**Kick-off: survey quadcopter**

Quarries want stockpile volumes, and builders and insurers want roof pictures, without sending people up. We will lease them a self-flying survey quadcopter together with our software. It is a premium product: flight time and reliability come before cost, but every repair during the lease is ours.

We expect to build 250 a year. We are a small robot-building shop. We cannot lay up or cut carbon fibre, and we can pay for only a few dedicated tools.

Targets:
- Ready to fly, it weighs 2.0 kg.
- It hovers for 30 minutes on one battery pack. A pack holds no more than 100 Wh, the airlines' limit for spares in the cabin without approval.
- Full thrust is at least twice its weight, for gusts round buildings.
- With the propellers turning, it fits in a circle 1.1 m across, the size of our customers' landing pads.
- It carries one camera, already chosen: a 165 g body, 57 x 55 x 64 mm with its lens mount, and 74 g of lens and filter, 68 mm across. The body has a 1/4-20 socket with a locating pin. The camera must aim anywhere from straight down to 60° forward, and its pictures must be sharp in hover.
- It detects a wall 40 m ahead.
- On gravel, body and camera stand at least 40 mm clear of the ground.
- One person changes the pack by hand, without tools. A broken landing leg is changed on site with one screwdriver.
- A stop control on the aircraft cuts the rotors even if the flight processor hangs.
- It flies in dry weather and quarry dust.

Please come back with a layout, a verdict on each target, and the weak spots stated openly.

The designer's answer:

**Thirty minutes from 100 Wh**

The energy limit sets the rotors. Four 3.7 V, 6.6 Ah lithium-polymer cells in series give 4 x 3.7 x 6.6 = 98 Wh at 14.8 V, which is all I may carry. Hover power falls as propeller diameter grows, so I want large, slow propellers.

I take 15 x 5 inch propellers, 380 mm across, with the motors on a 424 mm square. That is about 980 mm over the tips, with just over 40 mm between neighbours. Hover needs about 0.10 N m at 3,200 rpm, or 34 W a shaft. With losses and some 9 W for camera and electronics, I estimate 190 W. A 12-inch set would raise this to about 235 W and give under 23 minutes with a tenth of the charge left. A 17-inch set only just fits the 1.1 m circle, and needs longer arms and about 0.11 N m in hover, too near the motor's 0.12 N m rating.

The motors drive directly. At 400 rpm/V they give 0.024 N m/A, so 10.5 A gives the 0.25 N m peak and 14 N of thrust. Four draw 42 A, within the battery plug's 60 A rating. The thrust passes from the bell to the shaft through two set screws, each on its own flat, and pulls the shaft upward; an E-clip under the lower bearing passes it into a shoulder of the motor base.

Large, slow propellers yaw weakly: 0.25 N m at 14 N is 0.018 N m per newton. I cant each rotor 3° about its arm. Its side force, acting about 0.3 m from the middle, adds 0.016 N m per newton, and the lift lost is 0.14%.

**Arms that leave the middle free**

Radial arms would put their clamps where the power board should go. Mine run at 51° to the centre line and cross it 40 mm ahead of and behind the middle. A 74 x 92 mm power board then fits between the clamps.

We cannot make carbon parts, but we can buy tube cut and drilled. A 16 x 14 mm carbon tube weighs 17.5 g; the same in aluminium weighs 30 g and is less stiff. From clamp to motor is 227 mm, so stiffness is 3 x 100,000 x 1,331 / 227³ = 34 N/mm. I estimate the first bending mode at 78 Hz. Hover is at 53 Hz, but full thrust, at 5,100 rpm, is at 85 Hz, so the rotors pass through the resonance on the way up. That stays open even with balanced propellers: a test must show that arms and camera bear it, or the tube must be made stiffer before release.

At full thrust each arm brings 14 N x 242 mm = 3.4 N m to its clamp. Two 1.5 mm plates of 7075, 19.5 mm apart, take it as about 170 N each. The nylon deck below them carries the battery and locates things; alone it would be too weak for the arms.

**The camera as the nose**

A camera hung under the belly would need legs at least 75 mm longer, since the body alone sweeps 82 mm. I put it in the front of the pod. A fixed skin would need a wide open slot or a clear dome in front of the lens, so the nose tilts with it: it is a ball of 55 mm radius in a socket with a 1.5 mm gap. Nothing rubs.

A 35 mm gimbal motor turns a bent aluminium cradle directly, and a flanged bearing carries the other side. The tilting mass is about 355 g. The motor's rated 0.05 N m would hold it 14 mm out of balance, and a brass weight brings it close to zero. Stops lie 3° beyond the travel. The yoke hangs on four silicone mounts to keep rotor vibration out of the pictures.

**A battery that is part of the skin**

A pack behind a hatch needs its own case inside a complete pod. I let the case be the band of skin between two seams, which saves roughly 25 g of wall. It hangs on two rails and slides out aft. Ramps press its two latches down on the way in, and springs lift them into their keepers. The plug floats 0.8 mm, and guide pins find the socket. The pack's switches are open while it is out, so the blades mate dead.

The power key is wired to the pack's own monitor. Held for a second, it opens the main switches, whatever the flight processor is doing.

**Where tools pay**

I spend tools on five pieces: both ASA shells, the battery case, the leg and the clamp half. I estimate that a moulded shell, with its tool, costs about a third to three fifths of a sintered and painted one. In the shells, moulding asks for an even wall, here 1.3 mm, for 1° of draft, and for slides at the tail vents and the gills. We need 1,000 legs and 2,000 clamp halves a year.

The nose, the top cap and the right cheek are sintered nylon. The cheek carries the rangefinder's housing and the antenna's boss, which would complicate the lower shell's tool. Plates and brackets are laser-cut, and the motor parts are turned. Stators, magnet rings, propellers, camera, radios and the 50 m rangefinder are bought.

**Leads**

Three 20 AWG leads run inside each arm tube; their crimped contacts pass one by one and click into the plug afterwards. Two slack 12 AWG leads join the battery plug to the power board. Leads from the upper boards to belly and nose pass slots beside the bulkhead, and each lead to a shell has a loop, so it is plugged in while the shell is open. The compass sits in the tail, away from the heavy currents. Air enters at the chin and leaves at the tail and under the belly.

**Building and repairing it**

Each motor is built whole and screwed to its arm from below. The leg then slides on a tapered spigot and is held by one screw. Deck, bulkhead, lower plate and power board go together next, then clamps and arms, upper plate, flight board, top shell, camera and belly. Two prices: a motor's screws are reached only with its leg off, and the upper shell's screws only with the belly off.

**Check against the brief**

- Mass 2.0 kg: missed. My tally is 1,060 g frame, 210 g rotors, 355 g camera and 610 g battery, about 2.24 kg, to be weighed. I see no cheap way to 2.0 kg: would you accept 2.12 kg, which the hover needs?
- Hover 30 minutes: missed with a sensible reserve. 98 Wh at 190 W is 31 minutes to empty, or 28 with a tenth left. The power is to be tested. The reserve allows 98 x 0.9 / 0.5 = 176 W, of which 9 W are not for the rotors. That carries 2.24 x (167 / 181)^(2/3) = 2.12 kg, so at least 120 g must come off the frame; where has to be worked out.
- Pack up to 100 Wh: met, 98 Wh.
- Thrust twice the weight: met by calculation, 56 N against 22 N, or 2.5 times. A single set screw that worked loose would throw the propeller, so each bell has two, a quarter turn apart, both with threadlocker. Their hold is to be tested.
- Circle of 1.1 m: met, about 980 mm.
- Camera from straight down to 60° forward: met, as it tilts 30° either way from 30° forward. Sharp pictures: to be tested.
- Wall at 40 m: the module is rated for 50 m; to be tested.
- Body and camera 40 mm clear: met on hard, flat ground, about 45 mm at the keel and 55 mm at the lens's lowest point. On gravel it isn't shown: the feet are only 9 mm wide, and sinking 5 mm between stones uses up the margin. Try it on gravel, and widen the feet if they sink so far. The radio antenna hangs to 17 mm and can touch stones, so its boss must move up the cheek.
- Pack without tools, leg with one screwdriver: met. Two latches, pressed down 4 mm by hand, free the pack, and a single screw frees a leg.
- Independent stop: missed. The wiring cuts the rotors without the flight processor, which is to be tested, but the blade tips pass within 40 mm of the key, so a hand must come down on it from above, between turning rotors. The stop must move to a boom behind the tail, past the tips at 212 + 190 = 402 mm but inside the circle; its weight must be saved elsewhere. Still to be worked out are how the frame holds the boom against a pressing hand, how the key's lead runs along it, and how the pack still slides out beneath.
- Dust: to be tested. The motor bells are open, and only the bearing shields keep grit out. Gauze covers the vents at chin and tail, the left cheek's gills and the belly's outlet; left bare, the last two would let dust in to the boards. Gauze also holds back air, so the cooling needs a test. The 1.5 mm gap round the nose stays open, so the dust test must also look behind it.
- Volume of 250 a year: the processes suit it. Cost: not fully costed.

Other weak spots: the centre of mass lies about 9 mm ahead of the middle, so the front rotors carry some 4% more than average. The belly's tail cannot be held from above, because the pack slides out there; I estimate that it gives 2 mm under 10 N. Whether it resonates near the rotors' 53 Hz in hover has to be worked out; if so, the bay floor must be stiffened.

The model that follows doesn't have the lighter frame, the stop's boom or the raised antenna yet. I won't release it until you have answered on the mass, the 120 g are off, a measured hover lasts 30 minutes with a tenth of the charge left, the stop and the antenna have moved and the other tests named here are passed.

design.py (build123d, millimetres) builds the pieces and their assembly, and ends with product, the parts list, where each made piece names the folder of its shop programs. Its other words: bodies: what moves as one, the first standing still; joins: how the copies of a body hold; joints: a tree, each at 0 in the pose drawn; after: joints that move first; stops: copies that meet at the end of a range; springs: their two ends; cables: drawn only; order: each copy with the way it comes from, and how far; show: about six seconds of the product at work; comes_out: pulls right out; yearly: how many are made in a year; spec: the ratings, loads, sizes and flows of such a product; drives: what moves each axis; tools: tool points with their payload; balances: it walks, flies, swims or balances. Part 1 of 4:

FILE: design.py
"""Survey quadcopter: four canted rotors on tube arms, a tilting camera nose and a slide-in battery."""

import functools
import math
from bisect import bisect
from itertools import accumulate

from build123d import *


# ---- Airframe. The nose points to -x; the aircraft's left is -y.
MOTOR_XY, ARM_Z, ARM_ANGLE = 212, 150, 51
CORNERS = ((-1, 1), (1, 1), (1, -1), (-1, -1))  # rotors 1 to 4: front right, rear right, rear left, front left
BLADE_ANGLES = (-124, -46, -125, -81)
CANT = 3  # each rotor leans about its arm, so that thrust helps to yaw
ARM_RUN = MOTOR_XY / math.sin(math.radians(ARM_ANGLE))  # from the centre line to the motor
ARM_CROSS = MOTOR_XY - ARM_RUN * math.cos(math.radians(ARM_ANGLE))
TUBE_D, TUBE_BORE, TUBE_START, TUBE_LENGTH, PEG_HOLE = 16, 14, 14, 239, 4.1  # bore, inner end and peg hole
STUB = ARM_RUN - TUBE_START - TUBE_LENGTH  # from the motor's axis to the tube's end
PLUG_D, PLUG_LENGTH, PLUG_BORE, CROSS_PIN_D, CROSS_HOLE, CROSS_PIN_IN = TUBE_BORE - 0.2, 28, 8, 2, 2.1, 15
COLLAR_D, COLLAR_BORE, COLLAR_AT, COLLAR_LENGTH, COLLAR_SINK = 18, 16.1, 62, 22, 3.5  # the rear collars lie deeper, flush with the shell
CLAMP_AT, CLAMP_LENGTH, CLAMP_WIDTH, CLAMP_HEIGHT, CLAMP_GAP, PEG_D = 31, 30, 28, 9, 0.2, 4
CLAMP_HOLES = [(x, y) for x in (-10, 10) for y in (-10.5, 10.5)]
PILOT_D, PILOT_HOLE, PILOT_HEIGHT = 2.5, 2.7, 1.2  # pegs that locate clamps and deck in the plates
CLAMP_PILOTS, DECK_PILOTS = [(-11, 0), (11, 0)], [(-30, 38), (30, -38)]
PLATE_T, PLATE_NOTCH, PLATE_CORNER, LIGHTENING_D = 1.5, 66, 3, 14
PLATE_LOW, PLATE_HIGH = ARM_Z - CLAMP_HEIGHT - PLATE_T, ARM_Z + CLAMP_HEIGHT
LOWER_WINDOWS = [(-42, 0, 14, 22), (42, 0, 14, 22), (0, 0, 50, 62)]  # centre, length, width
DECK_WINDOWS = [(-41, 0, 10, 22), (45, 0, 20, 28), (0, 0, 50, 66), (85, 0, 26, 18)]
UPPER_WINDOWS = [(0, 0, 64, 56), (0, 0, 92, 10)]  # the flight board just passes; the rails beside it carry the frame's twist
M3_CLEAR, M25_CLEAR, INSERT_M3, INSERT_M25, INSERT_LENGTH, BOSS_D, EDGE = 3.4, 2.9, 4, 3.5, 4, 7.5, 0.3  # EDGE: lead-in of turned pieces
M3_COARSE, SLOT_ROOM, POST_ROOM = 3.6, 1, 0.8  # ISO 273 coarse for wide patterns; a slot's stretch; the room round a post that doesn't locate
PILOT_22, PILOT_29, CLINCH_HOLE = 1.7, 2.3, 4.2  # for thread-forming screws, and for an M2.5 clinch nut

# ---- Legs
HEAD_D, SEAT = 35.5, 9  # the head's top stands SEAT above the arm's axis
SPLAY, FOOT_X, LEG_TOP = 10.2, 25.6, (146, 27.5)  # the shank's lean and where it stands; height and width where it enters the head
SHANK = ((0, 9), (3.5, 13), (122, 25.4), (138.5, 27))  # length along the shank and width
LEG_WALL, LEG_FACET, LEG_CORNER, FOOT_T, DRAIN_D, SPIGOT_LENGTH = 1.1, 0.19, 1.5, 3.5, 3, 16  # wall, inside radius, drain and spigot
POCKET_TOP, POCKET_BOTTOM = -6, -22  # the pockets reach up to where the wall over the screws is thick enough
BORE_LEAN = 1.2  # the screws' bores are canted so much less than the motor, which keeps a wall beside them
MOTOR_SCREW_Z, POCKET_WIDTH, SPIGOT_WALL, SPIGOT_SLOT, LEG_SCREW_CLEAR = -2, 6.2, 2.2, 6.6, 2.4

# ---- Motors: heights from the top of the leg's head
MOTOR_PCD, FLANGE_D, FLANGE_Z, NECK_D = 25, 31, (-4.5, -1), 19  # four M3 on a 25 mm circle
MOTOR_HOLES = [(sx * MOTOR_PCD / math.sqrt(8), sy * MOTOR_PCD / math.sqrt(8)) for sx, sy in CORNERS]
LEAD_HOLE_D, LEAD_HOLE_X, CLOCK_X, CLOCK_D, CLOCK_HOLE = 4.5, -12.2, 13, 2, 2.3  # a peg clocks the flange
STATOR_D, STATOR_BORE, STATOR_Z, SLOTS, POLES = 40, 17, (6, 12), 24, 22
BEARING_684, SEAT_D, BASE_BORE = (4, 9, 4), 8.99, 7.6
BELL_D, RING_BORE, RING_Z, HUB_D, HUB_Z = 47, 44.8, (5.3, 13), 18, (14.5, 19.5)
BELL_NOSE_D, BELL_INSIDE, SPOKE_WIDTH, WINDOW_R, WINDOW_CORNER = 5.6, 41.5, 4.5, (HUB_D / 2, 20.5), 2.5
SHAFT_D, SHAFT_Z, GROOVE_D, GROOVE_WIDTH, SHIM_T, FLAT_DEPTH, FLAT_LENGTH = 4, (-7, 22.5), 3.2, 0.65, 0.2, 0.4, 4
SET_SCREW_Z, SET_SCREW_ANGLES = 17, (45, 135)  # two screws, each on its own flat: one still holds the bell if the other works loose
SPIGOT_D, SPOKE_UNDERSIDE = RING_BORE - 0.06, [(12.5, 16.6), (BELL_INSIDE / 2, 13.6)]  # radius and height
BELL_TOP = [(HUB_D / 2, HUB_Z[1]), (22.5, 14.6), (BELL_D / 2, 13.8), (BELL_D / 2, RING_Z[1])]
BELL_OUTLINE = [(SHAFT_D / 2, HUB_Z[1]), *BELL_TOP, (SPIGOT_D / 2, RING_Z[1]), (SPIGOT_D / 2, STATOR_Z[1] + 0.1), (BELL_INSIDE / 2, STATOR_Z[1] + 0.1),
                *SPOKE_UNDERSIDE[::-1], (HUB_D / 2, SPOKE_UNDERSIDE[0][1]), (HUB_D / 2, HUB_Z[0]), (BELL_NOSE_D / 2, HUB_Z[0]), (BELL_NOSE_D / 2, STATOR_Z[1]),
                (SHAFT_D / 2, STATOR_Z[1])]

# ---- Propellers, 15 x 5 inch, on the usual seat: a 4 mm pilot and two M3 screws 12 mm apart
PROP_HUB_D, PROP_HUB_T, PROP_HOLES, PROP_CLEAR, PROP_CAP_T, BLADE_LAND = 20, 4, [(-6, 0), (6, 0)], 3.2, 1.5, 0.6
BLADE = [  # radius, leading edge ahead of the axis, its height, chord, blade angle, thickness
    (5, 7.5, -1, 15, 0, 2.8),
    (14, 7.5, -0.8, 15, 2, 2.8),
    (24, 9, -0.2, 19, 11, 2.7),
    (38, 12.5, 0.7, 30, 18, 2.6),
    (55, 14.5, 0.9, 36, 19.5, 2.5),
    (80, 13.5, 0.8, 34, 15, 2.2),
    (115, 10.5, 0.9, 28, 10.5, 1.8),
    (150, 7, 1, 21, 8, 1.5),
    (175, 3, 1.1, 14, 7, 1.3),
    (186, 0, 1.1, 9, 6.5, 1.1),
    (190, -3, 1, 4, 6.5, 1),
]

# ---- Pod
WALL, DRAFT, SEAM_LOW, SEAM_HIGH, SEAM_GAP, BATTERY_X = 1.3, 1, 86, 137.5, 0.7, -36
SHUT_OFF = 4  # the lean of a notch's sides, where a mould's halves shut on each other
CORNER_R, ROOT_R = 0.7, 0.5  # between moulded walls, and at the foot of ribs and posts
LAP_X, LAP_SHIFT, LAP_GAP = (-108.5, -38.5), (-1.2, 2.2), 0.2  # the lower shell laps inside the upper, each with half the wall; how far in x and z
TILT_X, TILT_Z, PARKED, TILT_RANGE, OVERTRAVEL = -116, 112, 30, 30, 3
BALL_R, BALL_GAP, MOUTH_LEAN, MOUTH_WALL = 55, 1.5, 38, 2.4  # the nose turns freely in a socket, and laps under its rim
POD = (  # x at the tilt axis' height, lean of the section, half width, keel, top, fullness above and below, height of the widest line
    (TILT_X, MOUTH_LEAN, 57.7, 51, 157.5, 2, 2.2, TILT_Z),
    (-110, 36, 58.2, 47, 161.5, 2, 2.4, 114),
    (-96, 30, 59, 45.5, 168.3, 1.9, 3, 129),
    (-82, 23, 59.8, 46, 170, 1.9, 3.7, ARM_Z),
    (-66, 16, 60, 46.8, 170, 2.6, 3.9, ARM_Z),
    (-50, 10, 60, 48, 169.4, 3.7, 3.8, 144),
    (-34, 5, 60, 49.3, 169, 4.8, 3.6, SEAM_HIGH),
    (-20, 0, 60, 50.5, 168.5, 5, 3.6, SEAM_HIGH),
    (30, 0, 60, 57, 166, 5, 3.7, SEAM_HIGH),
    (56, -1, 63, 61.5, 165, 5.5, 3.4, SEAM_HIGH),
    (78, -3.5, 67, 66, 164, 6, 2.9, SEAM_HIGH),
    (94, -7, 58, 69, 163, 6, 3.1, SEAM_HIGH),
    (107, -10, 47, 75, 161, 5.5, 3.2, SEAM_HIGH),
    (114, -11, 36, 85, 157.5, 4.5, 3, SEAM_HIGH),
)
ABOVE, BELOW = 1, -1  # the shells part along the widest line
FAIRING_Y, FAIRING_WALL, FAIRING_LAP, FAIRING_LIP = 51, 1.4, 7, 1  # its lip is bonded inside the lower shell
FAIRING_EDGE = [(-92.5, 160), (-88.6, 88), (-85.5, 79.5), (-71, 61), (-35, 61), (-29.5, 160)]
LIP_END = [(40, 30), (70, 34.5), (56, 44.5), (46, 49.2), (40, 49.2)]  # where the lip is cut blunt, as seen through the mouth
FAIRING = ((-88, 0, 35.5, 82, 141.5, 3.2, 2.1, 127), (-85, 0, 37.5, 79, 143, 3.2, 2.1, 127), (-74, 0, 38, 74, 143, 3.2, 2.1, 127), (-58, 0, 37, 72, 143, 3.2, 2.1, 127),
           (-47, 0, 27, 73, 141, 3, 2.3, 122), (-38, 0, 7, 82, 134, 2.5, 2.5, 115))
FINDER_AT, FINDER_ROLL, FINDER_PITCH, WINDOW_D = (FAIRING[0][0], 71.5, 115.5), 13, 27, 19
FINDER_WIDTH, FINDER_X, FINDER_SCREWS, BRACKET_T, BRACKET_Z, BRACKET_HOLES = 20, (3, 29), [(13, -10), (23, -10)], 1.5, 84, [(-75, 45), (-65, 45)]
ANTENNA_AT, ANTENNA_RAKE, ANTENNA_D, ANTENNA_LENGTH = (-49, 56, 64), 17, 8, 49
SMA_D, SMA_OUT, SMA_NUT, SMA_GRIP = 6.35, 8, 1.6, 5.4  # SMA bulkhead jack 1/4-36: at least 5.54 of its thread stand clear of the nut
GILL, GILL_PITCH, GILL_WIDTH, GILL_BRIDGE = ((-75.5, 134.5), (-79.5, 107), (-88, 76)), 4.2, 1.2, (100, 102)
BROW_LINE, CREASE_WIDTH, CREASE_DEPTH = ((-137.5, 136.7), (-101, 151.5)), 0.6, 0.2
CHIN_SLOT_PITCH, CHIN_SLOT_R, CHIN_SLOT_LENGTH, CHIN_GROOVE, VENT_WIDTH = 5.7, 62.5, 8.5, (1.8, 1), 2.2
DIMPLE_AT, CAP_CABLE_D = (-120, 44.5, 151), 6  # the hole under the cap
KEEL_DRAIN, KEEL_DRAIN_D = (-56, 0, 45.5), 4
CHIN_PATCH, TAIL_PATCH = [(58, 10), (51.5, 28), (65.5, 28), (72, 12)], [(3.5, 23), (14.5, 23)]  # half outlines of the vents' gauze
GILL_PATCH = [(-99.5, 74), (-85, 74), (-76, 107), (-72, 137), (-87, 137), (-91, 107)]  # gauze on the skin, as x and z
BELLY_PATCH = [(63, 60), (80.8, 60), (80.8, 75), (63, 75)]
CAP_Z, CAP_SCREWS, PATCH_X, GROUND_T = 164, [(-28, -9), (-28, 9), (14, -16), (14, 16)], -8, 0.5  # under the cap
CAP = (  # height, front, rear, half width
    (CAP_Z, -38, 62, 29), (168, -37.5, 52, 28.5), (172, -37, 37, 27.5), (176, -36, 20, 25.5), (179, -34, 5, 21), (180.5, -29, -7, 13))
GASKET_WIDTH, GASKET_T, GASKET_GAP, CAP_LAND = 2, 1, 0.7, 0.9  # foam under the cap's rim, and the rim's upright edge
KEY_X, KEY_Z, KEY_SIZE, KEY_LAMP = -95, 170.4, (26, 28), 8

# ---- Tray, bulkhead and belly
DECK_T, BULKHEAD_X, BULKHEAD_Y, LEDGE_X, RAIL_X = 2, (-48, -45), 40, -42, (BATTERY_X + 0.5, 104)
DECK_Z = PLATE_LOW - DECK_T
RAIL_Y, RAIL_Z, PLAY = (40.5, 42.5, 46), (130.5, 133), 0.3
HOOK_X, HOOK_T, LEAD_IN = (BATTERY_X + 3, 84), 2.2, (10, 3, 1)  # rails and hooks lead in over a length, sideways and upright
STRIKE_X, STRIKE_Y, STRIKE_ANGLE = (84, 98), (50.7, 59.2), 15  # the ramp that presses a latch down
RIB_Y, WING_X, CHEEK_SCREW = (39.5, 42), (-42.3, -39.8), (53, 131)  # the bulkhead's ribs, and its wings to both cheeks
BULKHEAD_SCREWS, POST_EYE_D, CHEEK_RIB_X, RIB_DRAFT = [(-40, -35.5), (-40, 35.5)], 17, (-39.4, -38.2), 0.6
SHELL_SCREWS = [(x, s * y) for x, y in ((-52, 50.5), (-8, 50.5), (98, 24)) for s in (-1, 1)]
FLOOR_T, STANDOFF_D, STANDOFF_LENGTH, DRIVER_NOTCH = 1, 4.2, 6, 7  # a driver passes the notches to the upper shell's screws
FLOOR_SCREWS, BELLY_FRONT, BELLY_REAR = [(LEDGE_X, -10), (LEDGE_X, 10)], [(LEDGE_X, -30), (LEDGE_X, 30)], [(86, -15), (86, 15)]
FLOOR_OUTLINE = [(-48, 38), (-34, 38), (-34, 53), (30, 53), (78, 47), (98, 32), (104, 12)]
COMPUTER_X, COMPUTER_HOLES, RADIO_AT, RADIO_HOLES = 2, [(sx * 29, sy * 24.5) for sx, sy in CORNERS], [(59, -14), (59, 14)], [(-14, -8), (14, 8)]
RECEIVER_AT, RECEIVER_HOLES, CABLE_WAY, CABLE_WAY_D = (86, 0, 144), [(-8, -13), (8, 13)], (-45.5, 47.5), 6
CABLE_WAY_STRETCH = 4  # outward, so that the leads' JST SH and GH plugs pass
COMPASS_X = 110  # in the tail, far from the battery's leads and the speed controllers

# ---- Boards
BOARD_T, SPACER_LENGTH, DAMPER_D, DAMPER_LENGTH = 1.6, 3, 8, 8
POWER_SIZE, POWER_TONGUE, POWER_HOLES = (74, 92), (-45, 19), [(-30, 0), (30, 0), (0, -38.5), (0, 38.5)]
PLUS_SIDE = -1  # plus lies on the left, from the cells through blades and leads to the power board
INLET_X, INLET_SIZE, INLET_Z, INLET_LEAD_Z = -40.5, (8, 17), (128.5, 137), 132.5  # the battery lead's plug under the power board
INLET_PINS = {"plus": (0, 4 * PLUS_SIDE, 2.7), "minus": (0, -4 * PLUS_SIDE, 2.7), "key": (-2.8, 0, 0.9), "data": (2.8, 0, 0.9)}  # place and hole
FLIGHT_SIZE, FLIGHT_HOLES = (60, 52), [(sx * 15.25, sy * 15.25) for sx, sy in CORNERS]  # the 30.5 mm stack pattern
POWER_Z = PLATE_LOW + PLATE_T + SPACER_LENGTH
FLIGHT_Z = POWER_Z + BOARD_T + DAMPER_LENGTH
ESC_AT, ESC_SIZE = (28.5, 18), (14, 27, 5.4)  # its socket's face
ESC_PINS = [(-3.5, 22, 1.6), (3.5, 22, 1.6), (0, 12, 0.9)]  # place and hole of plus, minus and signal
POWER_PORTS = {"flight": (0, 12, 90), "computer": (0, -12, -90)}  # place, and the way that the mouth faces
FLIGHT_PORTS = {"power": (0, 22.5, 90), "finder": (-24, 22.5, 90), "computer": (0, -22.5, -90), "tilt": (-24, -22.5, -90), "key": (-25.4, 0, 180),
                "receiver": (26.5, -5, 0), "compass": (26.5, 5, 0), "radio": (-13.5, 22.5, 90)}

# ---- Camera: in the tilt frame the lens looks along -z
LENS_X, LENS_D, MOUNT_Z, FACE_Z, LENS_FRONT, FILTER_FRONT, FILTER_D, THROAT_D = -9, 68, -28, -34, -47, -53, 58, 46
CAMERA_X, CAMERA_Y, CAMERA_Z, CAMERA_SWEEP, TRIPOD_Z, TRIPOD_PIN_Y = (-27, 30), 27.5, (-18, 36), 41, 4, -14
SHEET_T, BEND_R, CHEEK_Y, EYE_R, CHEEK_Z, TAB_Z, TAB_Y, TAB_X = 2, 2, 30, 14, (-10, 20), -20, 27, 18
NOSE_SCREWS, NOSE_FLOOR, NOSE_LAP, TRIPOD_CLEAR, TRIPOD_PIN_D, PIN_SEAT, KEY_WAY_D = [(23.5, -22), (23.5, 22)], 2.5, 5, 6.5, 3, 2.97, 4
TILT_MOTOR_D, TILT_MOTOR_LENGTH, TILT_HOLES = 35, 13, [(sx * 5.5, sz * 5.5) for sx, sz in CORNERS]
YOKE_Y, YOKE_X, YOKE_Z, YOKE_ARM = (-CHEEK_Y - SHEET_T - TILT_MOTOR_LENGTH, 33.5), 58, (-25, 21), 9  # inside faces
RIM_NOTCH = 2.5  # depth of the notch in the nose's lower rim, for the yoke's right arm
YOKE_DAMPERS, YOKE_DAMPER_D = [(-25, 17), (25, 17), (-20, -20), (20, -20)], 10
IDLER, IDLER_SEAT, IDLER_HEAD, IDLER_BORE, STOP_R, STOP_D, STOP_RIM = (5, 10, 4), 9.99, (6.4, 1.5), 3.1, 12, 5.5, 3  # the stop is the head of an M3 cap screw
WEIGHT_D, WEIGHT_T, WEIGHT_SINK = 26, 8, (6.5, 2.5)

# ---- Battery
CASE_Z, LID_Z = (SEAM_LOW + SEAM_GAP, SEAM_HIGH - SEAM_GAP), (128.4, 130)
RAIL_NOTCH = 57  # half the width of the notch in the front wall, at its foot
CELL_X, CELL_WIDTH, CELL_T, CELL_TAB_Y, PAD_T = (7, 98), 72, 9, 15, 6
LID_SCREWS, LID_POST_Z = [(x, s * 43) for x in (2, 80) for s in (-1, 1)], 113
MONITOR_AT, MONITOR_SIZE, MONITOR_HOLES = (-20.5, 0, 96), (26, 84), [(sx * 9, sy * 38) for sx, sy in CORNERS]
PACK_PADS, STRAP, STRAP_SLOT = {"plus": (10, 28.7 * PLUS_SIDE), "minus": (10, 16 * PLUS_SIDE)}, (0.5, 10), (1, 10.8)  # the cells' straps in the battery's board
PACK_PORTS = {"taps": (9, 21, 0), "thermistor": (9, 30, 0)}
CONTACT_Z, BLADES, BLADE_LENGTH, PLUG_SCREWS, PLUG_HALF, PLUG_LEAD_Z = 102, (-7, -2.5, 2.5, 7), 7.5, (-20, 20), 15, 110
GUIDES, GUIDE_D, GUIDE_LENGTH, SIGNAL_PINS = (-11.5, 11.5), 3, 10.5, (-2, 2)  # two guide pins, and the contacts for key and data
SOCKET_X, SOCKET_HOLE, SIGNAL_TAILS, SIGNAL_HOLE = -8, 2.4, [(-9.5, 12), (-6.5, 12)], 0.9  # the socket's tails in the battery's board
SHOULDER, PLUG_FLOAT = (4, 3), 0.8  # the plug floats on two shoulder screws, and its guide pins find the socket
LATCH_X, LATCH_WIDTH, LATCH_Y, LATCH_Z, LATCH_TRAVEL, SADDLE_Z, RECESS_Z = 19, 32, (48.7, 51.7, 58), (119, 140.5), 4, 135, (128, 152)
LATCH_RIB_X, LATCH_RIB_Z, RIB_PLAY, LATCH_PLAY, HORN_CLEAR = (3.5, 7.5), (106, 135), 0.2, 0.6, 1  # a long, narrow rib alone guides the latch
KEEPER_HALF, KEEPER_WALL, KEEPER_Y, KEEPER_FLANGE = LATCH_WIDTH / 2 + 0.4, 1.2, (49.5, 59.4), 3.5  # its flange on the deck
SPRING_Y, SPRING_D, SPRING_WIRE, SPRING_FITTED, SPRING_FREE, SPRING_COILS = 53.2, 4.4, 0.45, 11.5, 13.5, 7
SPRING_Z, HOOD_Y, HOOD_ARCH = LATCH_Z[0] - LATCH_TRAVEL - 0.6, 59, (116, 62)  # the spring's seat; the grip's root, and top and diameter of its arch
FAR = 300

# ---- Frames that place things
CUT = Mode.SUBTRACT
ARMS = [Location((sx * ARM_CROSS, 0, ARM_Z), (0, 0, math.degrees(math.atan2(sy * MOTOR_XY, sx * (MOTOR_XY - ARM_CROSS))))) for sx, sy in CORNERS]
HANDS = [sx * sy for sx, sy in CORNERS]  # +1 turns clockwise from above
LEGS = [arm * Pos(ARM_RUN, 0, -ARM_Z) for arm in ARMS]
MOTORS = [arm * Pos(ARM_RUN, 0, 0) * Rot(-hand * CANT, 0, 0) * Pos(0, 0, SEAT) for arm, hand in zip(ARMS, HANDS)]
ROTORS = [motor * Rot(0, 0, angle - arm.orientation.Z) for motor, arm, angle in zip(MOTORS, ARMS, BLADE_ANGLES)]
CLAMPS = [arm * Pos(CLAMP_AT, 0, 0) for arm in ARMS]
YOKE = Pos(TILT_X, 0, TILT_Z)
TILT = YOKE * Rot(0, PARKED, 0)
MOUTH = YOKE * Rot(0, 90 - MOUTH_LEAN, 0)  # z into the pod, x toward the chin
TAILS = {half: Pos(POD[-1][0] - (SEAM_HIGH - TILT_Z) * math.tan(math.radians(POD[-1][1])), 0, SEAM_HIGH) * Rot(0, -90 - lean, 0)
         for half, lean in ((BELOW, POD[-1][1]), (ABOVE, -POD[-1][1] / 3))}  # z into the pod, x upward
FINDER = Pos(*FINDER_AT) * Rot(-FINDER_ROLL, 0, 0)
ANTENNA = Pos(*ANTENNA_AT) * Rot(0, ANTENNA_RAKE, 0)
CONTROLLERS = [Location((sx * ESC_AT[0], sy * ESC_AT[1], POWER_Z + BOARD_T), (0, 0, 90 - 90 * sy)) for sx, sy in CORNERS]


def spot(frame, x=0, y=0, z=0):
    """A point of a frame, in the product's coordinates."""
    return [round(v, 3) for v in (frame * Pos(x, y, z)).position]


def way(frame, x=0, y=0, z=0):
    """A direction of a frame, in the product's coordinates."""
    return [round(v, 5) for v in (frame * Pos(x, y, z)).position - frame.position]


def facing(at, toward):
    """A place at a point whose z looks a given way."""
    return Location(Plane(origin=tuple(at), z_dir=tuple(toward)))


CLAMP_SCREWS, CLAMP_SEATS = ([spot(clamp, x, y)[:2] for clamp in CLAMPS for x, y in points] for points in (CLAMP_HOLES, CLAMP_PILOTS))
BULKHEAD_POSTS = [at for at in CLAMP_SCREWS if BULKHEAD_X[0] - 12 < at[0] < 0] + BULKHEAD_SCREWS  # four of the front clamps' screws help to carry the bulkhead
DECK_INSERTS = [at for at in CLAMP_SCREWS if at not in BULKHEAD_POSTS] + POWER_HOLES
CHEEK_FACES = [x + side * BOSS_D / 2 * math.tan(math.radians(RIB_DRAFT)) for x, side in zip(CHEEK_RIB_X, (-1, 1))]  # at the screw's height
STANDOFFS = {"computer": [(COMPUTER_X + x, y) for x, y in COMPUTER_HOLES], "radios": [(a + x, b - y) for a, b in RADIO_AT for x, y in RADIO_HOLES], "belly": BELLY_REAR}


# ---- Features

def block(x, y, z, mode=Mode.ADD, r=0):
    """A box between two x, two y and two z, with its upright edges rounded by r."""
    (x0, x1), (y0, y1), (z0, z1) = (sorted(v) if isinstance(v, tuple) else (-v, v) for v in (x, y, z))
    solid = Solid.make_box(x1 - x0, y1 - y0, z1 - z0, Plane((x0, y0, z0)))
    add(solid.fillet(r, solid.edges().filter_by(Axis.Z)) if r else solid, mode=mode)


def rounds(d, span, at=((0, 0),), axis="z", mode=Mode.ADD):
    """Cylinders along an axis over a span, at points given by their other two coordinates."""
    low, high = sorted(span)
    k = "xyz".index(axis)
    add([Solid.make_cylinder(d / 2, high - low, Plane(origin=(*p[:k], low, *p[k:]), z_dir=tuple(float(i == k) for i in range(3)))) for p in map(tuple, at)], mode=mode)


def holes(d, span, at=((0, 0),), axis="z"):
    rounds(d, span, at, axis, CUT)


def slot_hole(d, span, at, toward):
    """An upright hole, drawn out along the line to the round hole that locates the piece with it."""
    with BuildSketch(Plane.XY.offset(span[0]), mode=Mode.PRIVATE) as slot, Locations(at):
        SlotOverall(d + SLOT_ROOM, d, rotation=math.degrees(math.atan2(toward[1] - at[1], toward[0] - at[0])))
    extrude(slot.sketch, span[1] - span[0], dir=(0, 0, 1), mode=CUT)


def posts(d, span, at, mode=Mode.ADD, draft=DRAFT):
    """Upright cones of diameter d at the first height of the span, widening toward the second."""
    with Locations(*((x, y, 0) for x, y in at)):
        turned([(0, span[0]), (d / 2, span[0]), (d / 2 + abs(span[1] - span[0]) * slope(draft), span[1]), (0, span[1])], mode)


def pilot(d=PILOT_D, height=PILOT_HEIGHT):
    """A locating peg with a lead-in; its height may point down."""
    turned([(0, 0), (d / 2, 0), (d / 2, height - math.copysign(EDGE, height)), (d / 2 - EDGE, height), (0, height)])


def slope(angle):
    return math.tan(math.radians(angle))


def turned(outline, mode=Mode.ADD):
    """An outline of radius and height, revolved about z."""
    add(Solid.revolve(Face(Wire.make_polygon([(r, 0, z) for r, z in outline])), 360, Axis.Z), mode=mode)


def across(outline, y, mode=Mode.ADD):
    """An outline of x and z, extruded between two y."""
    y0, y1 = y if isinstance(y, tuple) else (-y, y)
    add(Solid.extrude(Face(Wire.make_polygon([(x, y0, z) for x, z in outline])), (0, y1 - y0, 0)), mode=mode)


def upright(outline, z, mode=Mode.ADD):
    """An outline of x and y, extruded between two z."""
    add(Solid.extrude(Face(Wire.make_polygon([(x, y, z[0]) for x, y in outline])), (0, 0, z[1] - z[0])), mode=mode)


def lengthwise(outline, x, side, mode=Mode.ADD):
    """An outline of y and z, on one side of the aircraft, extruded between two x."""
    add(Solid.extrude(Face(Wire.make_polygon([(x[0], side * y, z) for y, z in outline])), (x[1] - x[0], 0, 0)), mode=mode)


def polar(r, angle):
    return r * math.cos(math.radians(angle)), r * math.sin(math.radians(angle))


def both_sides(half):
    """An outline from its half on +y."""
    return [*half, *((x, -y) for x, y in half[::-1])]


# ---- Lofted bodies

def smooth(rows, count):
    """Rows at gentle steps, closer at both ends, on curves that never overshoot the given ones."""
    steps = [math.hypot(b[0] - a[0], max(abs(v - u) for u, v in zip(a[2:5], b[2:5]))) for a, b in zip(rows, rows[1:])]
    rates = [[(v - u) / h for u, v in zip(a, b)] for a, b, h in zip(rows, rows[1:], steps)]
    slopes = [rates[0], *([2 * p * q / (p + q) if p * q > 0 else 0 for p, q in zip(a, b)] for a, b in zip(rates, rates[1:])), rates[-1]]
    out = []
    for i in range(count):
        s, k = (i / (count - 1) - 0.09 * math.sin(2 * math.pi * i / (count - 1))) * sum(steps), 0
        while k < len(steps) - 1 and s > steps[k]:
            s, k = s - steps[k], k + 1
        t, h = s / steps[k], steps[k]
        out.append([(1 + 2 * t) * (1 - t) ** 2 * a + t * (1 - t) ** 2 * h * p + t * t * (3 - 2 * t) * b + t * t * (t - 1) * h * q
                    for a, b, p, q in zip(rows[k], rows[k + 1], slopes[k], slopes[k + 1])])
    return out


def ring(x, lean, half, keel, top, above, below, widest, draft, count=20):
    """Evenly spaced points round one leaning section, from the keel."""
    fine = []
    for k in range(401):
        c, s = math.sin(k * math.pi / 400), -math.cos(k * math.pi / 400)
        n, high = (above, top - widest) if s > 0 else (below, keel - widest)
        z = widest + high * abs(s) ** (2 / n)
        fine.append(Vector(x - (z - TILT_Z) * slope(lean), (half - (z - widest) * slope(draft)) * abs(c) ** (2 / n) * (0 < k < 400), z))
    run = [0, *accumulate((b - a).length for a, b in zip(fine, fine[1:]))]
    stops = [(bisect(run, s := run[-1] * k / count) - 1, s) for k in range(1, count)]
    side = [fine[i] + (fine[i + 1] - fine[i]) * ((s - run[i]) / (run[i + 1] - run[i])) for i, s in stops]
    return [fine[0], *side, fine[-1], *(Vector(p.X, -p.Y, p.Z) for p in side[::-1])]


def closed(points):
    return Wire([Edge.make_spline(points, periodic=True, parameters=list(range(len(points) + 1)))])


def hull(laid, wall):
    """A smooth body through leaning sections; with a wall, the room inside it."""
    rings, last = [ring(*row) for row in laid], len(laid) - 1

    def inside(k, i):
        here = rings[k]
        around, along = here[(i + 1) % len(here)] - here[i - 1], rings[min(k + 1, last)][i] - rings[max(k - 1, 0)][i]
        forward, up = polar(1, laid[k][1])
        inward = Vector(forward, 0, up).cross(around).normalized()
        return here[i] + inward * (wall / max(abs(around.cross(along).normalized().dot(inward)), 0.45))

    return Solid.make_loft([closed([inside(k, i) for i in range(len(rings[k]))]) for k in range(last + 1)])


POD_SECTIONS = smooth(POD, 28)
PARTING = [(-200, TILT_Z), *(point for x, lean, *_, z in POD_SECTIONS if (point := (x - (z - TILT_Z) * slope(lean), z))[0] < BATTERY_X - 5),
           (BATTERY_X - SEAM_GAP, SEAM_HIGH)]


def pod_sections(half):
    """The sections of one half, with its draft; above the seam the tail leans forward."""
    for x, lean, *sizes in POD_SECTIONS:
        tilt = -lean / 3 if half == ABOVE and lean < 0 else lean
        yield [x + (SEAM_HIGH - TILT_Z) * (slope(tilt) - slope(lean)), tilt, *sizes, half * DRAFT * min(1, (x - TILT_X) / 20)]


@functools.cache
def pod(half, wall=0.0):
    return hull(list(pod_sections(half)), wall)


@functools.cache
def pod_room(half, wall=WALL):
    """The room inside the pod, behind the mouth's wall and ahead of the tail's."""
    with BuildPart() as room:
        add(pod(half, wall))
        for frame, depth in ((MOUTH, MOUTH_WALL), (TAILS[half], wall)):
            with Locations(frame):
                block(FAR, FAR, (-10, depth), CUT)
    return room.part


def shell_room(half):
    """The room inside a shell, rounded where the skin meets the walls of mouth, tail and the cap's well."""
    with BuildPart() as room:
        add(pod_room(half))
        fillet(room.faces().filter_by(GeomType.PLANE).edges(), CORNER_R)
        if half == ABOVE:
            add(cap_well(WALL), mode=CUT)
            fillet(room.faces().sort_by(SortBy.AREA)[-1].edges().filter_by_position(Axis.Z, CAP_Z - WALL, FAR).filter_by_position(Axis.X, CAP[0][1] - 5, CAP[0][2] + 5), CORNER_R)
    return room.part


def parting_outline(half):
    """All that lies on one side of the shells' seam, seen from the side."""
    if half == ABOVE:
        return [*PARTING, (FAR, SEAM_HIGH), (FAR, FAR), (PARTING[0][0], FAR)]
    return [*((x, z - 0.2) for x, z in PARTING), (case_front(SEAM_LOW) - SEAM_GAP, SEAM_LOW), (FAR, SEAM_LOW), (FAR, 0), (PARTING[0][0], 0)]


def case_front(z):
    """The battery's front face has its draft."""
    return BATTERY_X + (CASE_Z[1] - z) * slope(DRAFT)


def arm_notch(grow=0.0):
    """The way of an arm through the skin, flared downward."""
    r = COLLAR_D / 2 + PLAY + grow
    side, rise = polar(r, 3)
    with BuildPart() as notch:
        with BuildSketch(Plane.YZ.offset(COLLAR_AT - 10)):
            with BuildLine():
                ThreePointArc((side, rise), (0, r), (-side, rise))
                Polyline((-side, rise), (-side - 20 * slope(3), rise - 20), (side + 20 * slope(3), rise - 20), (side, rise))
            make_face()
        extrude(amount=FAR / 2, dir=(1, 0, 0))
    return notch.part


@functools.cache
def pod_skin(half):
    """The skin of one half, with its mouth and the arms' ways, before it is cut at the seam."""
    with BuildPart() as skin:
        add(pod(half))
        with Locations(MOUTH):
            holes(2 * (BALL_R + BALL_GAP), (-1, MOUTH_WALL + 0.5))
        add(shell_room(half), mode=CUT)
        if half == ABOVE:
            add([arm * arm_notch() for arm in ARMS], mode=CUT)
        else:
            with Locations(ARMS[0], ARMS[3]):
                holes(COLLAR_D + 2 * PLAY, (COLLAR_AT - 10, 110), axis="x")
    return skin.part


def below_seam(shift, mode=Mode.ADD):
    """All that lies below the shells' seam, once this is shifted by a share of the lap."""
    across([(x + shift * LAP_SHIFT[0], z + shift * LAP_SHIFT[1]) for x, z in parting_outline(BELOW)], 100, mode)


def clear_of_arms():
    add([arm * Rot(180, 0, 0) * arm_notch(1.5) for arm in (ARMS[0], ARMS[3])], mode=CUT)


def pod_wall(half):
    """The skin on one side of the seam; ahead of the battery it has the tongue or the rebate of a lap joint."""
    grow = LAP_GAP if half == ABOVE else 0
    with BuildPart() as lap:
        below_seam(1 + grow)
        block((LAP_X[0] - grow, LAP_X[1] + grow), FAR, (TILT_Z, FAR), Mode.INTERSECT)
        if half == BELOW:
            clear_of_arms()
        add(pod(half, (WALL - half * LAP_GAP) / 2), mode=Mode.INTERSECT)
    with BuildPart() as side:
        across(parting_outline(half), 100)
        add(lap.part, mode=CUT if half == ABOVE else Mode.ADD)
    with BuildPart() as wall:
        add(pod_skin(half))
        add(side.part, mode=Mode.INTERSECT)
    return wall.part


def cap_points(z, front, rear, half, inset=0.0):
    """One level of the top cap: blunt in front, drawn out behind."""
    widest, points = front + 0.4 * (rear - front), []
    for k in range(24):
        c, s = polar(1, 15 * k)
        n, long = (2.3, rear - inset - widest) if c > 0 else (3.2, front + inset - widest)
        reach = (abs(c) ** n + abs(s) ** n) ** (-1 / n)
        points.append(Vector(widest + long * abs(c) * reach, (half - inset) * s * reach, z))
    return points


def cap_plan(*level):
    return closed(cap_points(*level))


def arch(half, bottom, top, lean=0):
    """The outline of the latch's recess, upright across y; its sides may spread downward."""
    r = half - 5
    crown = half - r + r * slope(45 - lean / 2)
    foot = crown + (top - bottom) * slope(lean)
    with BuildSketch(Plane.XZ) as outline:
        Polygon((-foot, bottom), (foot, bottom), (crown, top), (-crown, top), align=None)
        fillet(outline.vertices().group_by(Axis.Y)[-1], r)
    return outline.sketch


def cap_well(wall):
    """The sunken seat of the top cap, grown by a wall."""
    return Solid.make_loft([cap_plan(CAP_Z - wall + rise, *CAP[0][1:], -wall - PLAY - rise * slope(2 * DRAFT)) for rise in (0, 12)], ruled=True)


def dimples(wall):
    """Two dimples on the brow, grown by a wall."""
    with BuildPart() as cups:
        with Locations(*(Location((DIMPLE_AT[0], side * DIMPLE_AT[1], DIMPLE_AT[2]), (0, 0, side * 90)) for side in (-1, 1))):
            turned([(0, -wall), (2.1 + wall, -wall), (2.7 + wall, 18), (0, 18)])
    return cups.part


def keeper_notch(side):
    return extrude(Pos(LATCH_X, side * 54, 0) * arch(KEEPER_HALF + KEEPER_WALL + 0.25, SEAM_HIGH - 5, RECESS_Z[1] + 0.25, SHUT_OFF), 50, dir=(0, side, 0), mode=Mode.PRIVATE)


def strikes(grow=0.0):
    """The ways of both latches into the tail, along the slide, each under a ramp; grown by a wall."""
    top = DECK_Z + (STRIKE_X[1] - STRIKE_X[0]) * slope(STRIKE_ANGLE) + grow
    inner, outer, low = STRIKE_Y[0] - grow, STRIKE_Y[1] + grow, DECK_Z - 1
    spread = (top - low) * slope(SHUT_OFF)
    with BuildPart() as ways:
        for side in (-1, 1):
            lengthwise([(inner - spread, low), (outer + spread, low), (outer, top), (inner, top)], (STRIKE_X[0], FAR), side)
        across([(STRIKE_X[0], DECK_Z + grow), (STRIKE_X[1], top), (STRIKE_X[0], top)], FAR, CUT)
    return ways.part


# ---- Shells: moulded. Fairing, cap and nose: sintered, sanded and painted

def tail_vents():
    """The air outlet."""
    with BuildPart() as vents:
        with BuildSketch(Plane.YZ.offset(POD[-1][0])), Locations((0, SEAM_HIGH + 9)), GridLocations(CHIN_SLOT_PITCH, 0, 8, 1):
            SlotOverall(9, VENT_WIDTH, rotation=90)
        extrude(amount=10)
    return vents.part


def make_upper_shell():
    with BuildPart() as inner_features:
        posts(BOSS_D, (PLATE_LOW, CAP_Z + 6), SHELL_SCREWS)
        holes(INSERT_M3, (PLATE_LOW, PLATE_LOW + INSERT_LENGTH + 0.5), SHELL_SCREWS)
        posts(3.2, (CAP_Z + 6, PLATE_LOW), SHELL_SCREWS, CUT, 0.7)
        add(pod(ABOVE, WALL / 2), mode=Mode.INTERSECT)
    with BuildPart() as well:
        add(cap_well(0))
        fillet(well.faces().sort_by(Axis.Z)[0].edges(), CORNER_R)
    with BuildPart() as cups:
        add(dimples(WALL))
        add(pod(ABOVE, WALL / 2), mode=Mode.INTERSECT)
    with BuildPart() as land:
        with BuildSketch(Plane.XY.offset(KEY_Z)), Locations((KEY_X, 0)):
            RectangleRounded(KEY_SIZE[0] + 1, KEY_SIZE[1] + 1, 5.5)
        extrude(amount=-5, taper=-5)
        add(pod(ABOVE, WALL / 2), mode=CUT)
    with BuildPart() as crease:
        with BuildSketch(Plane.XZ):
            SlotArc(Edge.make_line(*BROW_LINE), CREASE_WIDTH)
        extrude(amount=70, both=True)
        add(pod(ABOVE, CREASE_DEPTH), mode=CUT)
    with BuildPart() as shell:
        add(pod_wall(ABOVE))
        add([inner_features.part, *cups.solids(), land.part])
        add([well.part, dimples(0), keeper_notch(-1), keeper_notch(1), strikes()], mode=CUT)
        # The forehead's crease runs on along the brow
        add(crease.part, mode=CUT)
        # The cap's screws and cable, the dimples' drains, and the slot for the power key's tail
        holes(2.5, (CAP_Z - 3, CAP_Z + 1), CAP_SCREWS)
        holes(CAP_CABLE_D, (CAP_Z - 3, CAP_Z + 1))
        holes(1, (DIMPLE_AT[2] - WALL, DIMPLE_AT[2]), [(DIMPLE_AT[0], side * DIMPLE_AT[1]) for side in (-1, 1)])
        block((KEY_X + 8, KEY_X + 11), 4, (KEY_Z - 5, KEY_Z + 1), CUT)
        add(tail_vents(), mode=CUT)
    return shell.part


BELLY_BOSSES = [(BELLY_FRONT, SEAM_LOW - FLOOR_T, 6.4, M3_CLEAR), (BELLY_REAR, SEAM_LOW - STANDOFF_LENGTH, 5.4, M25_CLEAR)]  # places, top, counterbore, hole


def chin_slots():
    """Ten air inlets on an arc round the nose, drawn downward; each runs out to the chin's edge as a groove."""
    with BuildPart() as slots:
        for k in range(10):
            y = (k - 4.5) * CHIN_SLOT_PITCH
            middle = math.sqrt(CHIN_SLOT_R ** 2 - y * y) + CHIN_SLOT_LENGTH / 2
            x, _, z = spot(MOUTH, middle)
            with BuildSketch(Plane.XY.offset(z - 6)), Locations((x, y)):
                SlotOverall(CHIN_SLOT_LENGTH * math.sin(math.radians(MOUTH_LEAN)), VENT_WIDTH + 0.2)
            extrude(amount=16, taper=DRAFT)
            with Locations(MOUTH):
                block((middle, FAR / 3), (y - CHIN_GROOVE[0] / 2, y + CHIN_GROOVE[0] / 2), (-1, CHIN_GROOVE[1]))
        with Locations(MOUTH):
            block(FAR, FAR, (MOUTH_WALL, FAR), CUT)
    return slots.part


def gills():
    """Three curved slots in the left cheek, with a bridge across them."""
    with BuildPart() as slots:
        with BuildSketch(Plane.XZ.offset(30)):
            for k in range(3):
                SlotArc(Edge.make_three_point_arc(*((x - k * GILL_PITCH, z) for x, z in GILL)), GILL_WIDTH)
        extrude(amount=35)
        block(FAR, FAR, GILL_BRIDGE, CUT)
        with Locations(MOUTH):
            block(FAR, FAR, (-FAR, MOUTH_WALL + 3), CUT)  # leaves a land for the gauze
    return slots.part


def rib(x, y, z):
    """An upright rib between two x and two y at the first height, which thickens by its draft toward the second."""
    with BuildSketch(Plane.XY.offset(z[0])) as top, Locations((sum(x) / 2, sum(y) / 2)):
        Rectangle(abs(x[1] - x[0]), abs(y[1] - y[0]))
    return extrude(top.sketch, z[0] - z[1], dir=(0, 0, -1), taper=-RIB_DRAFT, mode=Mode.PRIVATE)


def cheek_rib(side):
    """It stiffens the cheek's rear edge, and is screwed to the bulkhead's wing."""
    y, z = CHEEK_SCREW
    with BuildPart() as web:
        add(rib(CHEEK_RIB_X, (side * (y - BOSS_D / 2), side * (y + 10)), (z + BOSS_D / 2, FAIRING_EDGE[3][1])))
        add(pod(BELOW, WALL / 2), mode=Mode.INTERSECT)
    return web.part


def fairing_opening(grow=0.0):
    """The right cheek, where the fairing stands in the lower shell."""
    with BuildSketch(Plane.XZ.offset(-FAR)) as outline:
        Polygon(*FAIRING_EDGE, align=None)
        if grow:
            offset(amount=grow, kind=Kind.INTERSECTION)
    return extrude(outline.sketch, FAR - BELLY_FRONT[1][1] - 7, dir=(0, -1, 0), mode=Mode.PRIVATE)


def lower_moulding():
    """Belly and left cheek, before the two holes are drilled."""
    with BuildPart() as bosses:
        (x, _), top = BELLY_REAR[0], BELLY_BOSSES[1][1] - 1
        add([rib((x - 22, x - 3), (y - 0.5, y + 0.5), (top, top - 24)) for _, y in BELLY_REAR])
        across([(x - 4.5, top), (x - 23, top), (x - 23, top - 24)], FAR, CUT)
        for at, top, bore, _ in BELLY_BOSSES:
            posts(bore + 2.6, (top, 40), at)
        add(pod(BELOW, WALL / 2), mode=Mode.INTERSECT)
    with BuildPart() as shell:
        add(pod_wall(BELOW))
        add(fairing_opening(), mode=CUT)
        add([bosses.part, cheek_rib(-1)])
        fillet(shell.edges(Select.NEW), ROOT_R)
        for at, top, bore, d in BELLY_BOSSES:
            posts(bore, (top - 2, 40), at, CUT)
            holes(d, (top - 2, top), at)
        add(gills(), mode=CUT)
        add(chin_slots(), mode=CUT)
        # Outlet behind the computer
        with Locations((72, 0, 0)), GridLocations(0, CHIN_SLOT_PITCH, 1, 5):
            block(7, VENT_WIDTH / 2, (55, 75), CUT, r=1)
    return shell.part


def make_lower_shell():
    with BuildPart() as shell:
        add(lower_moulding())
        # Drain at the keel's lowest point, and the cheek's screw
        holes(KEEL_DRAIN_D, (KEEL_DRAIN[2] - 1, KEEL_DRAIN[2] + 4), [KEEL_DRAIN[:2]])
        holes(M3_CLEAR, (WING_X[0], BATTERY_X), [(-CHEEK_SCREW[0], CHEEK_SCREW[1])], "x")
    return shell.part


def fairing_lip():
    """It runs round the fairing's edge, inside both shells."""
    with BuildPart() as rim:
        add(fairing_opening(FAIRING_LAP))
        below_seam(1, Mode.INTERSECT)
        block((LAP_X[1], FAR), FAR, (SEAM_LOW - 2, FAR), CUT)
        with BuildPart(mode=CUT):
            add(fairing_opening(-3))
            below_seam(-1, Mode.INTERSECT)
        clear_of_arms()
    with BuildPart() as root:
        add(fairing_opening(-PLAY))
        below_seam(-0.2, Mode.INTERSECT)
        add(pod(BELOW, WALL - PLAY), mode=Mode.INTERSECT)
    with BuildPart() as lip:
        add(pod(BELOW, WALL + LAP_GAP))
        with Locations(MOUTH):
            block(FAR, FAR, (-FAR, MOUTH_WALL + LAP_GAP), CUT)
            upright(LIP_END, (0, 2 * MOUTH_WALL), CUT)
        add(root.part)
        add(rim.part, mode=Mode.INTERSECT)
        add(pod(BELOW, WALL + LAP_GAP + FAIRING_LIP), mode=CUT)
    return lip.part


def make_fairing():
    """The right cheek, with the rangefinder's housing and the antenna's boss."""
    body = lambda wall: Pos(0, FAIRING_Y, 0) * hull([[*row, 0] for row in smooth(FAIRING, 12)], wall)
    with BuildPart() as pocket:
        add(body(FAIRING_WALL))
        block((FAIRING[0][0] + 2, -45), (FAIRING_Y - 3, FAR), FAR, Mode.INTERSECT)
        # A wall stays along the edge and under the arm
        add(fairing_opening(-FAIRING_WALL), mode=Mode.INTERSECT)
        with Locations(ARMS[0]):
            holes(COLLAR_D + 2 * (PLAY + FAIRING_LIP), (COLLAR_AT - 20, 120), axis="x")
    with BuildPart() as bulge:
        add(body(0))
        block(FAR, (FAIRING_Y - 1, FAR), FAR, Mode.INTERSECT)
        with Locations(ANTENNA):
            turned([(0, 0), (6.5, 0), (8.5, 15), (7.5, 19), (4, 22), (0, 23)])
        add(pod(BELOW, WALL / 2), mode=CUT)
        across([(x, z - 0.1) for x, z in parting_outline(BELOW)], 100, Mode.INTERSECT)
        with Locations(ARMS[0]):
            holes(COLLAR_D + 2 * PLAY + 0.2, (COLLAR_AT - 10, 120), axis="x")
    with BuildPart() as shelf:
        block((BRACKET_HOLES[0][0] - 4, BRACKET_HOLES[1][0] + 4), (BRACKET_HOLES[0][1] - 4, FAR), (BRACKET_Z - INSERT_LENGTH - 0.5, BRACKET_Z))
        add(body(FAIRING_WALL / 2), mode=Mode.INTERSECT)
    with BuildPart() as fairing:
        add(pod_skin(BELOW))
        below_seam(0, Mode.INTERSECT)
        add(bulge.part)
        add(fairing_opening(), mode=Mode.INTERSECT)
        add(fairing_lip())
        add(pocket.part, mode=CUT)
        add([shelf.part, cheek_rib(1)])
        holes(M3_CLEAR, (WING_X[0], BATTERY_X), [CHEEK_SCREW], "x")
        holes(INSERT_M25, (BRACKET_Z - INSERT_LENGTH - 1, BRACKET_Z), BRACKET_HOLES)
        with Locations(FINDER):
            eyes = [(0, -FINDER_PITCH / 2), (0, FINDER_PITCH / 2)]
            holes(WINDOW_D + 0.2, (-1, 1), eyes, "x")
            holes(WINDOW_D - 2.5, (0, FINDER_X[0]), eyes, "x")
        with Locations(ANTENNA):
            holes(6.5, (-1, 3))
            hex_socket(8.3, 5, 3)  # keeps the jack from turning
            holes(10, (5, 19))
            block(4.8, (-18, 0), (6, 19), CUT)
            block(2, (-18, 2), (19, 20.8), CUT)
    return fairing.part


def make_top_cap():
    rim = (CAP_Z + GASKET_GAP + CAP_LAND, *CAP[0][1:])
    levels = (rim, *CAP[1:])
    with BuildPart() as bosses:
        rounds(5, (CAP_Z + GROUND_T, CAP[-1][0]), CAP_SCREWS)
        add(Solid.make_loft([cap_plan(z - 0.6, front, rear - 1, half, 0.7) for z, front, rear, half in CAP]), mode=Mode.INTERSECT)
    with BuildPart() as cap:
        add(Solid.make_loft([cap_plan(*level) for level in levels]))
        extrude(cap.faces().sort_by(Axis.Z)[0], CAP_LAND, dir=(0, 0, -1))
        add(Solid.make_loft([cap_plan(z - 1.3, front, rear - 1.5, half, 1.4) for z, front, rear, half in levels]), mode=CUT)
        add(bosses.part)
        holes(PILOT_22, (CAP_Z, CAP_Z + 6.5), CAP_SCREWS)
        # Flutes up the front
        flutes = [Edge.make_three_point_arc(*(cap_points(*level)[k] for level in CAP[1:4])) for k in range(9, 16)]
        add([Solid.sweep(Face(Wire.make_circle(0.55, Plane(origin=arc @ 0, z_dir=arc % 0))), arc) for arc in flutes], mode=CUT)
    return cap.part

def nose_ball(inset):
    """The nose's ball, cut flat round the lens."""
    r, face = BALL_R - inset, FACE_Z + inset
    with BuildSketch(Plane.XZ) as outline:
        Circle(r)
        with Locations((0, face)):
            Rectangle(FAR, FAR, align=(Align.MIN, Align.MIN), mode=Mode.INTERSECT)
        fillet(outline.vertices().group_by(Axis.Y)[0].sort_by(Axis.X)[-1], 14 - inset)
    return outline.sketch


def make_nose_housing():
    """Two thirds of a ball in one piece, which no mould would release."""
    back = Rot(0, 90 - MOUTH_LEAN - PARKED, 0)
    open_half = 90 - TILT_RANGE
    apex, notch = (lap / math.sin(math.radians(open_half)) for lap in (NOSE_LAP, NOSE_LAP - RIM_NOTCH))
    with BuildPart() as crease:
        Sphere(BALL_R + 1, rotation=(90, 0, 0))
        Sphere(BALL_R - CREASE_DEPTH, rotation=(90, 0, 0), mode=CUT)
        with Locations(Rot(0, -PARKED - 35, 0)):
            block(FAR, FAR, (33.3, 33.9), Mode.INTERSECT)
    with BuildPart() as nose:
        revolve(nose_ball(0), Axis.Z)
        with Locations((LENS_X, 0, 0)):
            turned([(0, FACE_Z - 0.6), (LENS_D / 2 + 2, FACE_Z - 0.6), (LENS_D / 2 + 2.8, FACE_Z + 0.6), (LENS_D / 2 + 7, -18), (0, -18)])
        revolve(nose_ball(WALL - 0.1), Axis.Z, mode=CUT)
        holes(LENS_D + 1, (FACE_Z - 2, MOUNT_Z + 2), [(LENS_X, 0)])
        # Open behind, so that it laps under the pod's mouth over the whole travel
        with Locations(back):
            up, out = polar(2 * BALL_R, open_half)
            across([(0, apex), (out, apex + up), (0, 2 * BALL_R), (-out, apex + up)], 2 * BALL_R, CUT)
            # The lower rim clears the yoke's right arm as far as the stop
            across([(0, notch), (out, notch + up), (0, 2 * BALL_R)], (YOKE_Y[1] - BALL_GAP, YOKE_Y[1] + SHEET_T + BALL_GAP), CUT)
        # Two screws beside the lens
        rounds(7.5, (FACE_Z + 1, TAB_Z - SHEET_T), NOSE_SCREWS)
        holes(5.2, (FACE_Z - 2, TAB_Z - SHEET_T - NOSE_FLOOR), NOSE_SCREWS)
        holes(M25_CLEAR, (FACE_Z, TAB_Z), NOSE_SCREWS)
        # Crease round the forehead
        add(crease.part, mode=CUT)
    return nose.part


# ---- Arms and centre frame

def shank_section(along, width):
    """A square with its corners cut off."""
    half, cut = width / 2, width * LEG_FACET
    return Wire.make_polygon([(x, y, along) for x, y in both_sides([(half, half - cut), (half - cut, half), (cut - half, half), (-half, half - cut)])])


def shank_bore(low, high, wall):
    """The shank's taper between two lengths, less a wall, with its long corners rounded."""
    (s0, w0), (s1, w1) = SHANK[1:3]
    taper = Solid.make_loft([shank_section(s, w0 + (w1 - w0) * (s - s0) / (s1 - s0) - 2 * wall) for s in (low, high)], ruled=True)
    return taper.fillet(LEG_CORNER, taper.edges().group_by(Axis.Z)[1])


def leg_hollow():
    """The room inside the leg, rounded where it meets the foot."""
    bore = shank_bore(FOOT_T, SHANK[2][0], LEG_WALL)
    return bore.fillet(CORNER_R, bore.edges().group_by(Axis.Z)[0])


def shank_frame(hand):
    """From the foot up the shank, which splays along the diagonal of the aircraft."""
    return Rot(0, 0, hand * (45 - ARM_ANGLE)) * Pos(FOOT_X, 0, polar(SHANK[0][1] / 2, SPLAY)[1]) * Rot(0, -SPLAY, 0)


TAPER = (SHANK[2][1] - SHANK[1][1]) / 2 / (SHANK[2][0] - SHANK[1][0])
BORES = Pos(0, 0, MOTOR_SCREW_Z) * Rot(BORE_LEAN, 0, 0)  # from the seats of the motor's screws, in a clockwise head
LEG_SCREW = facing((TAPER * SPIGOT_LENGTH / 2 - SHANK[2][1] / 2, 0, SHANK[2][0] - SPIGOT_LENGTH / 2), (-1, 0, -TAPER))  # on the shank's inboard face


def make_leg():
    """The spigot takes the landing; one screw keeps the leg on, so that it can be changed in the field."""
    with BuildPart() as leg:
        add(Solid.make_loft([shank_section(*row) for row in SHANK[:3]], ruled=True))
        add(leg_hollow(), mode=CUT)
        holes(DRAIN_D, (0, FOOT_T))
        with Locations(LEG_SCREW):
            holes(LEG_SCREW_CLEAR, (-2 * LEG_WALL, 1))
    return leg.part


def make_leg_head_cw():
    """The motor's seat, between tube and leg; x runs out along the arm."""
    head, shank, joint = Pos(0, 0, ARM_Z) * Rot(-CANT, 0, 0), shank_frame(1), SHANK[2][0]
    with BuildPart() as barrel:
        with BuildSketch(Plane.XZ):
            with BuildLine():
                ThreePointArc((12.5, -15), (14.2, -9.5), (16.5, -6))
                ThreePointArc((16.5, -6), (HEAD_D / 2, 1.5), (16.8, SEAT))
                Polyline((16.8, SEAT), (0, SEAT), (0, -15), (12.5, -15))
            make_face()
        revolve(axis=Axis.Z)
    with BuildPart() as spigot:
        add(shank * shank_bore(joint - SPIGOT_LENGTH, joint, LEG_WALL + 0.05))
        with Locations(head):
            for x, y in MOTOR_HOLES[1:3]:
                block((x - SPIGOT_SLOT / 2, x + SPIGOT_SLOT / 2), (y, math.copysign(FAR, y)), FAR, CUT)
    with BuildPart() as hollow:
        add(shank_bore(joint - SPIGOT_LENGTH, joint + 2, LEG_WALL + SPIGOT_WALL))
        block(FAR, SPIGOT_WALL / 2, FAR, CUT)
    with BuildPart() as bores:
        with Locations(BORES):
            rounds(POCKET_WIDTH, (-ARM_Z, 1), MOTOR_HOLES)
        block(FAR, FAR, (MOTOR_SCREW_Z, FAR), CUT)
    with BuildPart() as part:
        add(Solid.make_loft([*(shank * shank_section(*row) for row in SHANK[2:]), Rot(0, 0, 45 - ARM_ANGLE) * shank_section(*LEG_TOP)], ruled=True))
        add(head * barrel.part)
        # Tapered spigot in the leg, slotted where two motor screws pass, with a web across it and a boss for its screw
        add(spigot.part)
        add(shank * hollow.part, mode=CUT)
        with Locations(shank * LEG_SCREW):
            rounds(5.5, (-7, -LEG_WALL - 1))
            holes(PILOT_22, (-7, 0))
        with Locations((0, 0, ARM_Z)):
            # Stub with its web, and the plug that is bonded into the tube
            with Locations(Rot(0, -90, 0)):
                turned([(0, 10), (TUBE_D / 2, 10), (TUBE_D / 2, STUB), (PLUG_D / 2, STUB), (PLUG_D / 2, STUB + PLUG_LENGTH - 1), (PLUG_D / 2 - 0.6, STUB + PLUG_LENGTH),
                        (0, STUB + PLUG_LENGTH)])
            across([(-10, -4), (0.3 - STUB, -4), (0.3 - STUB, -8), (-16.5, -10), (-14, -13.5), (-9.5, -26), (-8, -26)], 4.5)
            holes(PLUG_BORE, (0, -STUB - PLUG_LENGTH), axis="x")
            holes(CROSS_HOLE, (-TUBE_D, TUBE_D), [(-STUB - CROSS_PIN_IN, 0)])
        with Locations(head):
            # Seat of the motor's flange, and room for its clip and leads
            floor = SEAT + FLANGE_Z[0]
            turned([(0, SEAT + 1), (FLANGE_D / 2 + 0.5, SEAT + 1), (FLANGE_D / 2 + 0.2, SEAT - 0.5), (FLANGE_D / 2 + 0.2, floor), (8, floor), (8, POCKET_BOTTOM),
                    (5, POCKET_BOTTOM - 8), (0, POCKET_BOTTOM - 8)], CUT)
            block((LEAD_HOLE_X - 3.1, 0), 3.1, (0, floor + 1), CUT)
            holes(8, (POCKET_TOP, floor + 1), [polar(10.5, angle) for angle in (-90, 90)])
            with Locations((CLOCK_X, 0, floor)):
                pilot(CLOCK_D, 2)
            # The motor's screws ride in on a straight driver, through the four pockets, while the leg is off
            holes(M3_CLEAR, (MOTOR_SCREW_Z, SEAT), MOTOR_HOLES)
            add(bores.part, mode=CUT)
            with PolarLocations(MOTOR_PCD / 2, 4, 45):
                block((0, 10), POCKET_WIDTH / 2, (POCKET_BOTTOM, POCKET_TOP), CUT)
    return part.part


def make_leg_head_ccw():
    with BuildPart() as part:
        add(mirror_of(make_leg_head_cw()))
    return part.part


def mirror_of(shape):
    with BuildPart() as image:
        mirror(shape, Plane.XZ)
    return image.part


def make_arm_tube():
    with BuildPart() as tube:
        with BuildSketch(Plane.YZ):
            Circle(TUBE_D / 2)
            Circle(TUBE_BORE / 2, mode=CUT)
        extrude(amount=TUBE_LENGTH)
        holes(PEG_HOLE, (-TUBE_D, TUBE_D), [(CLAMP_AT - TUBE_START, 0)])
        holes(CROSS_HOLE, (-TUBE_D, TUBE_D), [(TUBE_LENGTH - CROSS_PIN_IN, 0)])
    return tube.part


def make_arm_collar():
    with BuildPart() as collar:
        turned([(COLLAR_BORE / 2, 0), (COLLAR_D / 2, 0), (COLLAR_D / 2, COLLAR_LENGTH - EDGE), (COLLAR_D / 2 - EDGE, COLLAR_LENGTH),
                (COLLAR_BORE / 2 + EDGE, COLLAR_LENGTH), (COLLAR_BORE / 2, COLLAR_LENGTH - EDGE)])
    return collar.part


def make_arm_clamp():
    """The lower half; the upper is the same piece turned over. Its peg keeps the tube from twisting, and two pilots locate it in the plate."""
    with BuildPart() as clamp:
        with BuildSketch(Plane.XY.offset(-CLAMP_GAP)):
            RectangleRounded(CLAMP_LENGTH, CLAMP_WIDTH, 2.5)
        extrude(amount=CLAMP_GAP - CLAMP_HEIGHT, taper=1)
        holes(TUBE_D, (-CLAMP_LENGTH, CLAMP_LENGTH), axis="x")
        turned([(0, -TUBE_D / 2 - 0.5), (PEG_D / 2, -TUBE_D / 2 - 0.5), (PEG_D / 2 - 0.05, -6.9), (PEG_D / 2 - 0.45, -6.4), (0, -6.4)])
        with BuildSketch(Plane.XY.offset(-CLAMP_HEIGHT)):
            with GridLocations(0, 21.4, 1, 2):
                RectangleRounded(13.5, 3.2, 1)
        extrude(amount=6.5, taper=1.5, mode=CUT)
        with Locations(*CLAMP_HOLES):
            turned([(0, -CLAMP_HEIGHT), (1.75, -CLAMP_HEIGHT), (1.6, -CLAMP_GAP), (0, -CLAMP_GAP)], CUT)
        with Locations(*((x, y, -CLAMP_HEIGHT) for x, y in CLAMP_PILOTS)):
            pilot(height=-PILOT_HEIGHT)
    return clamp.part
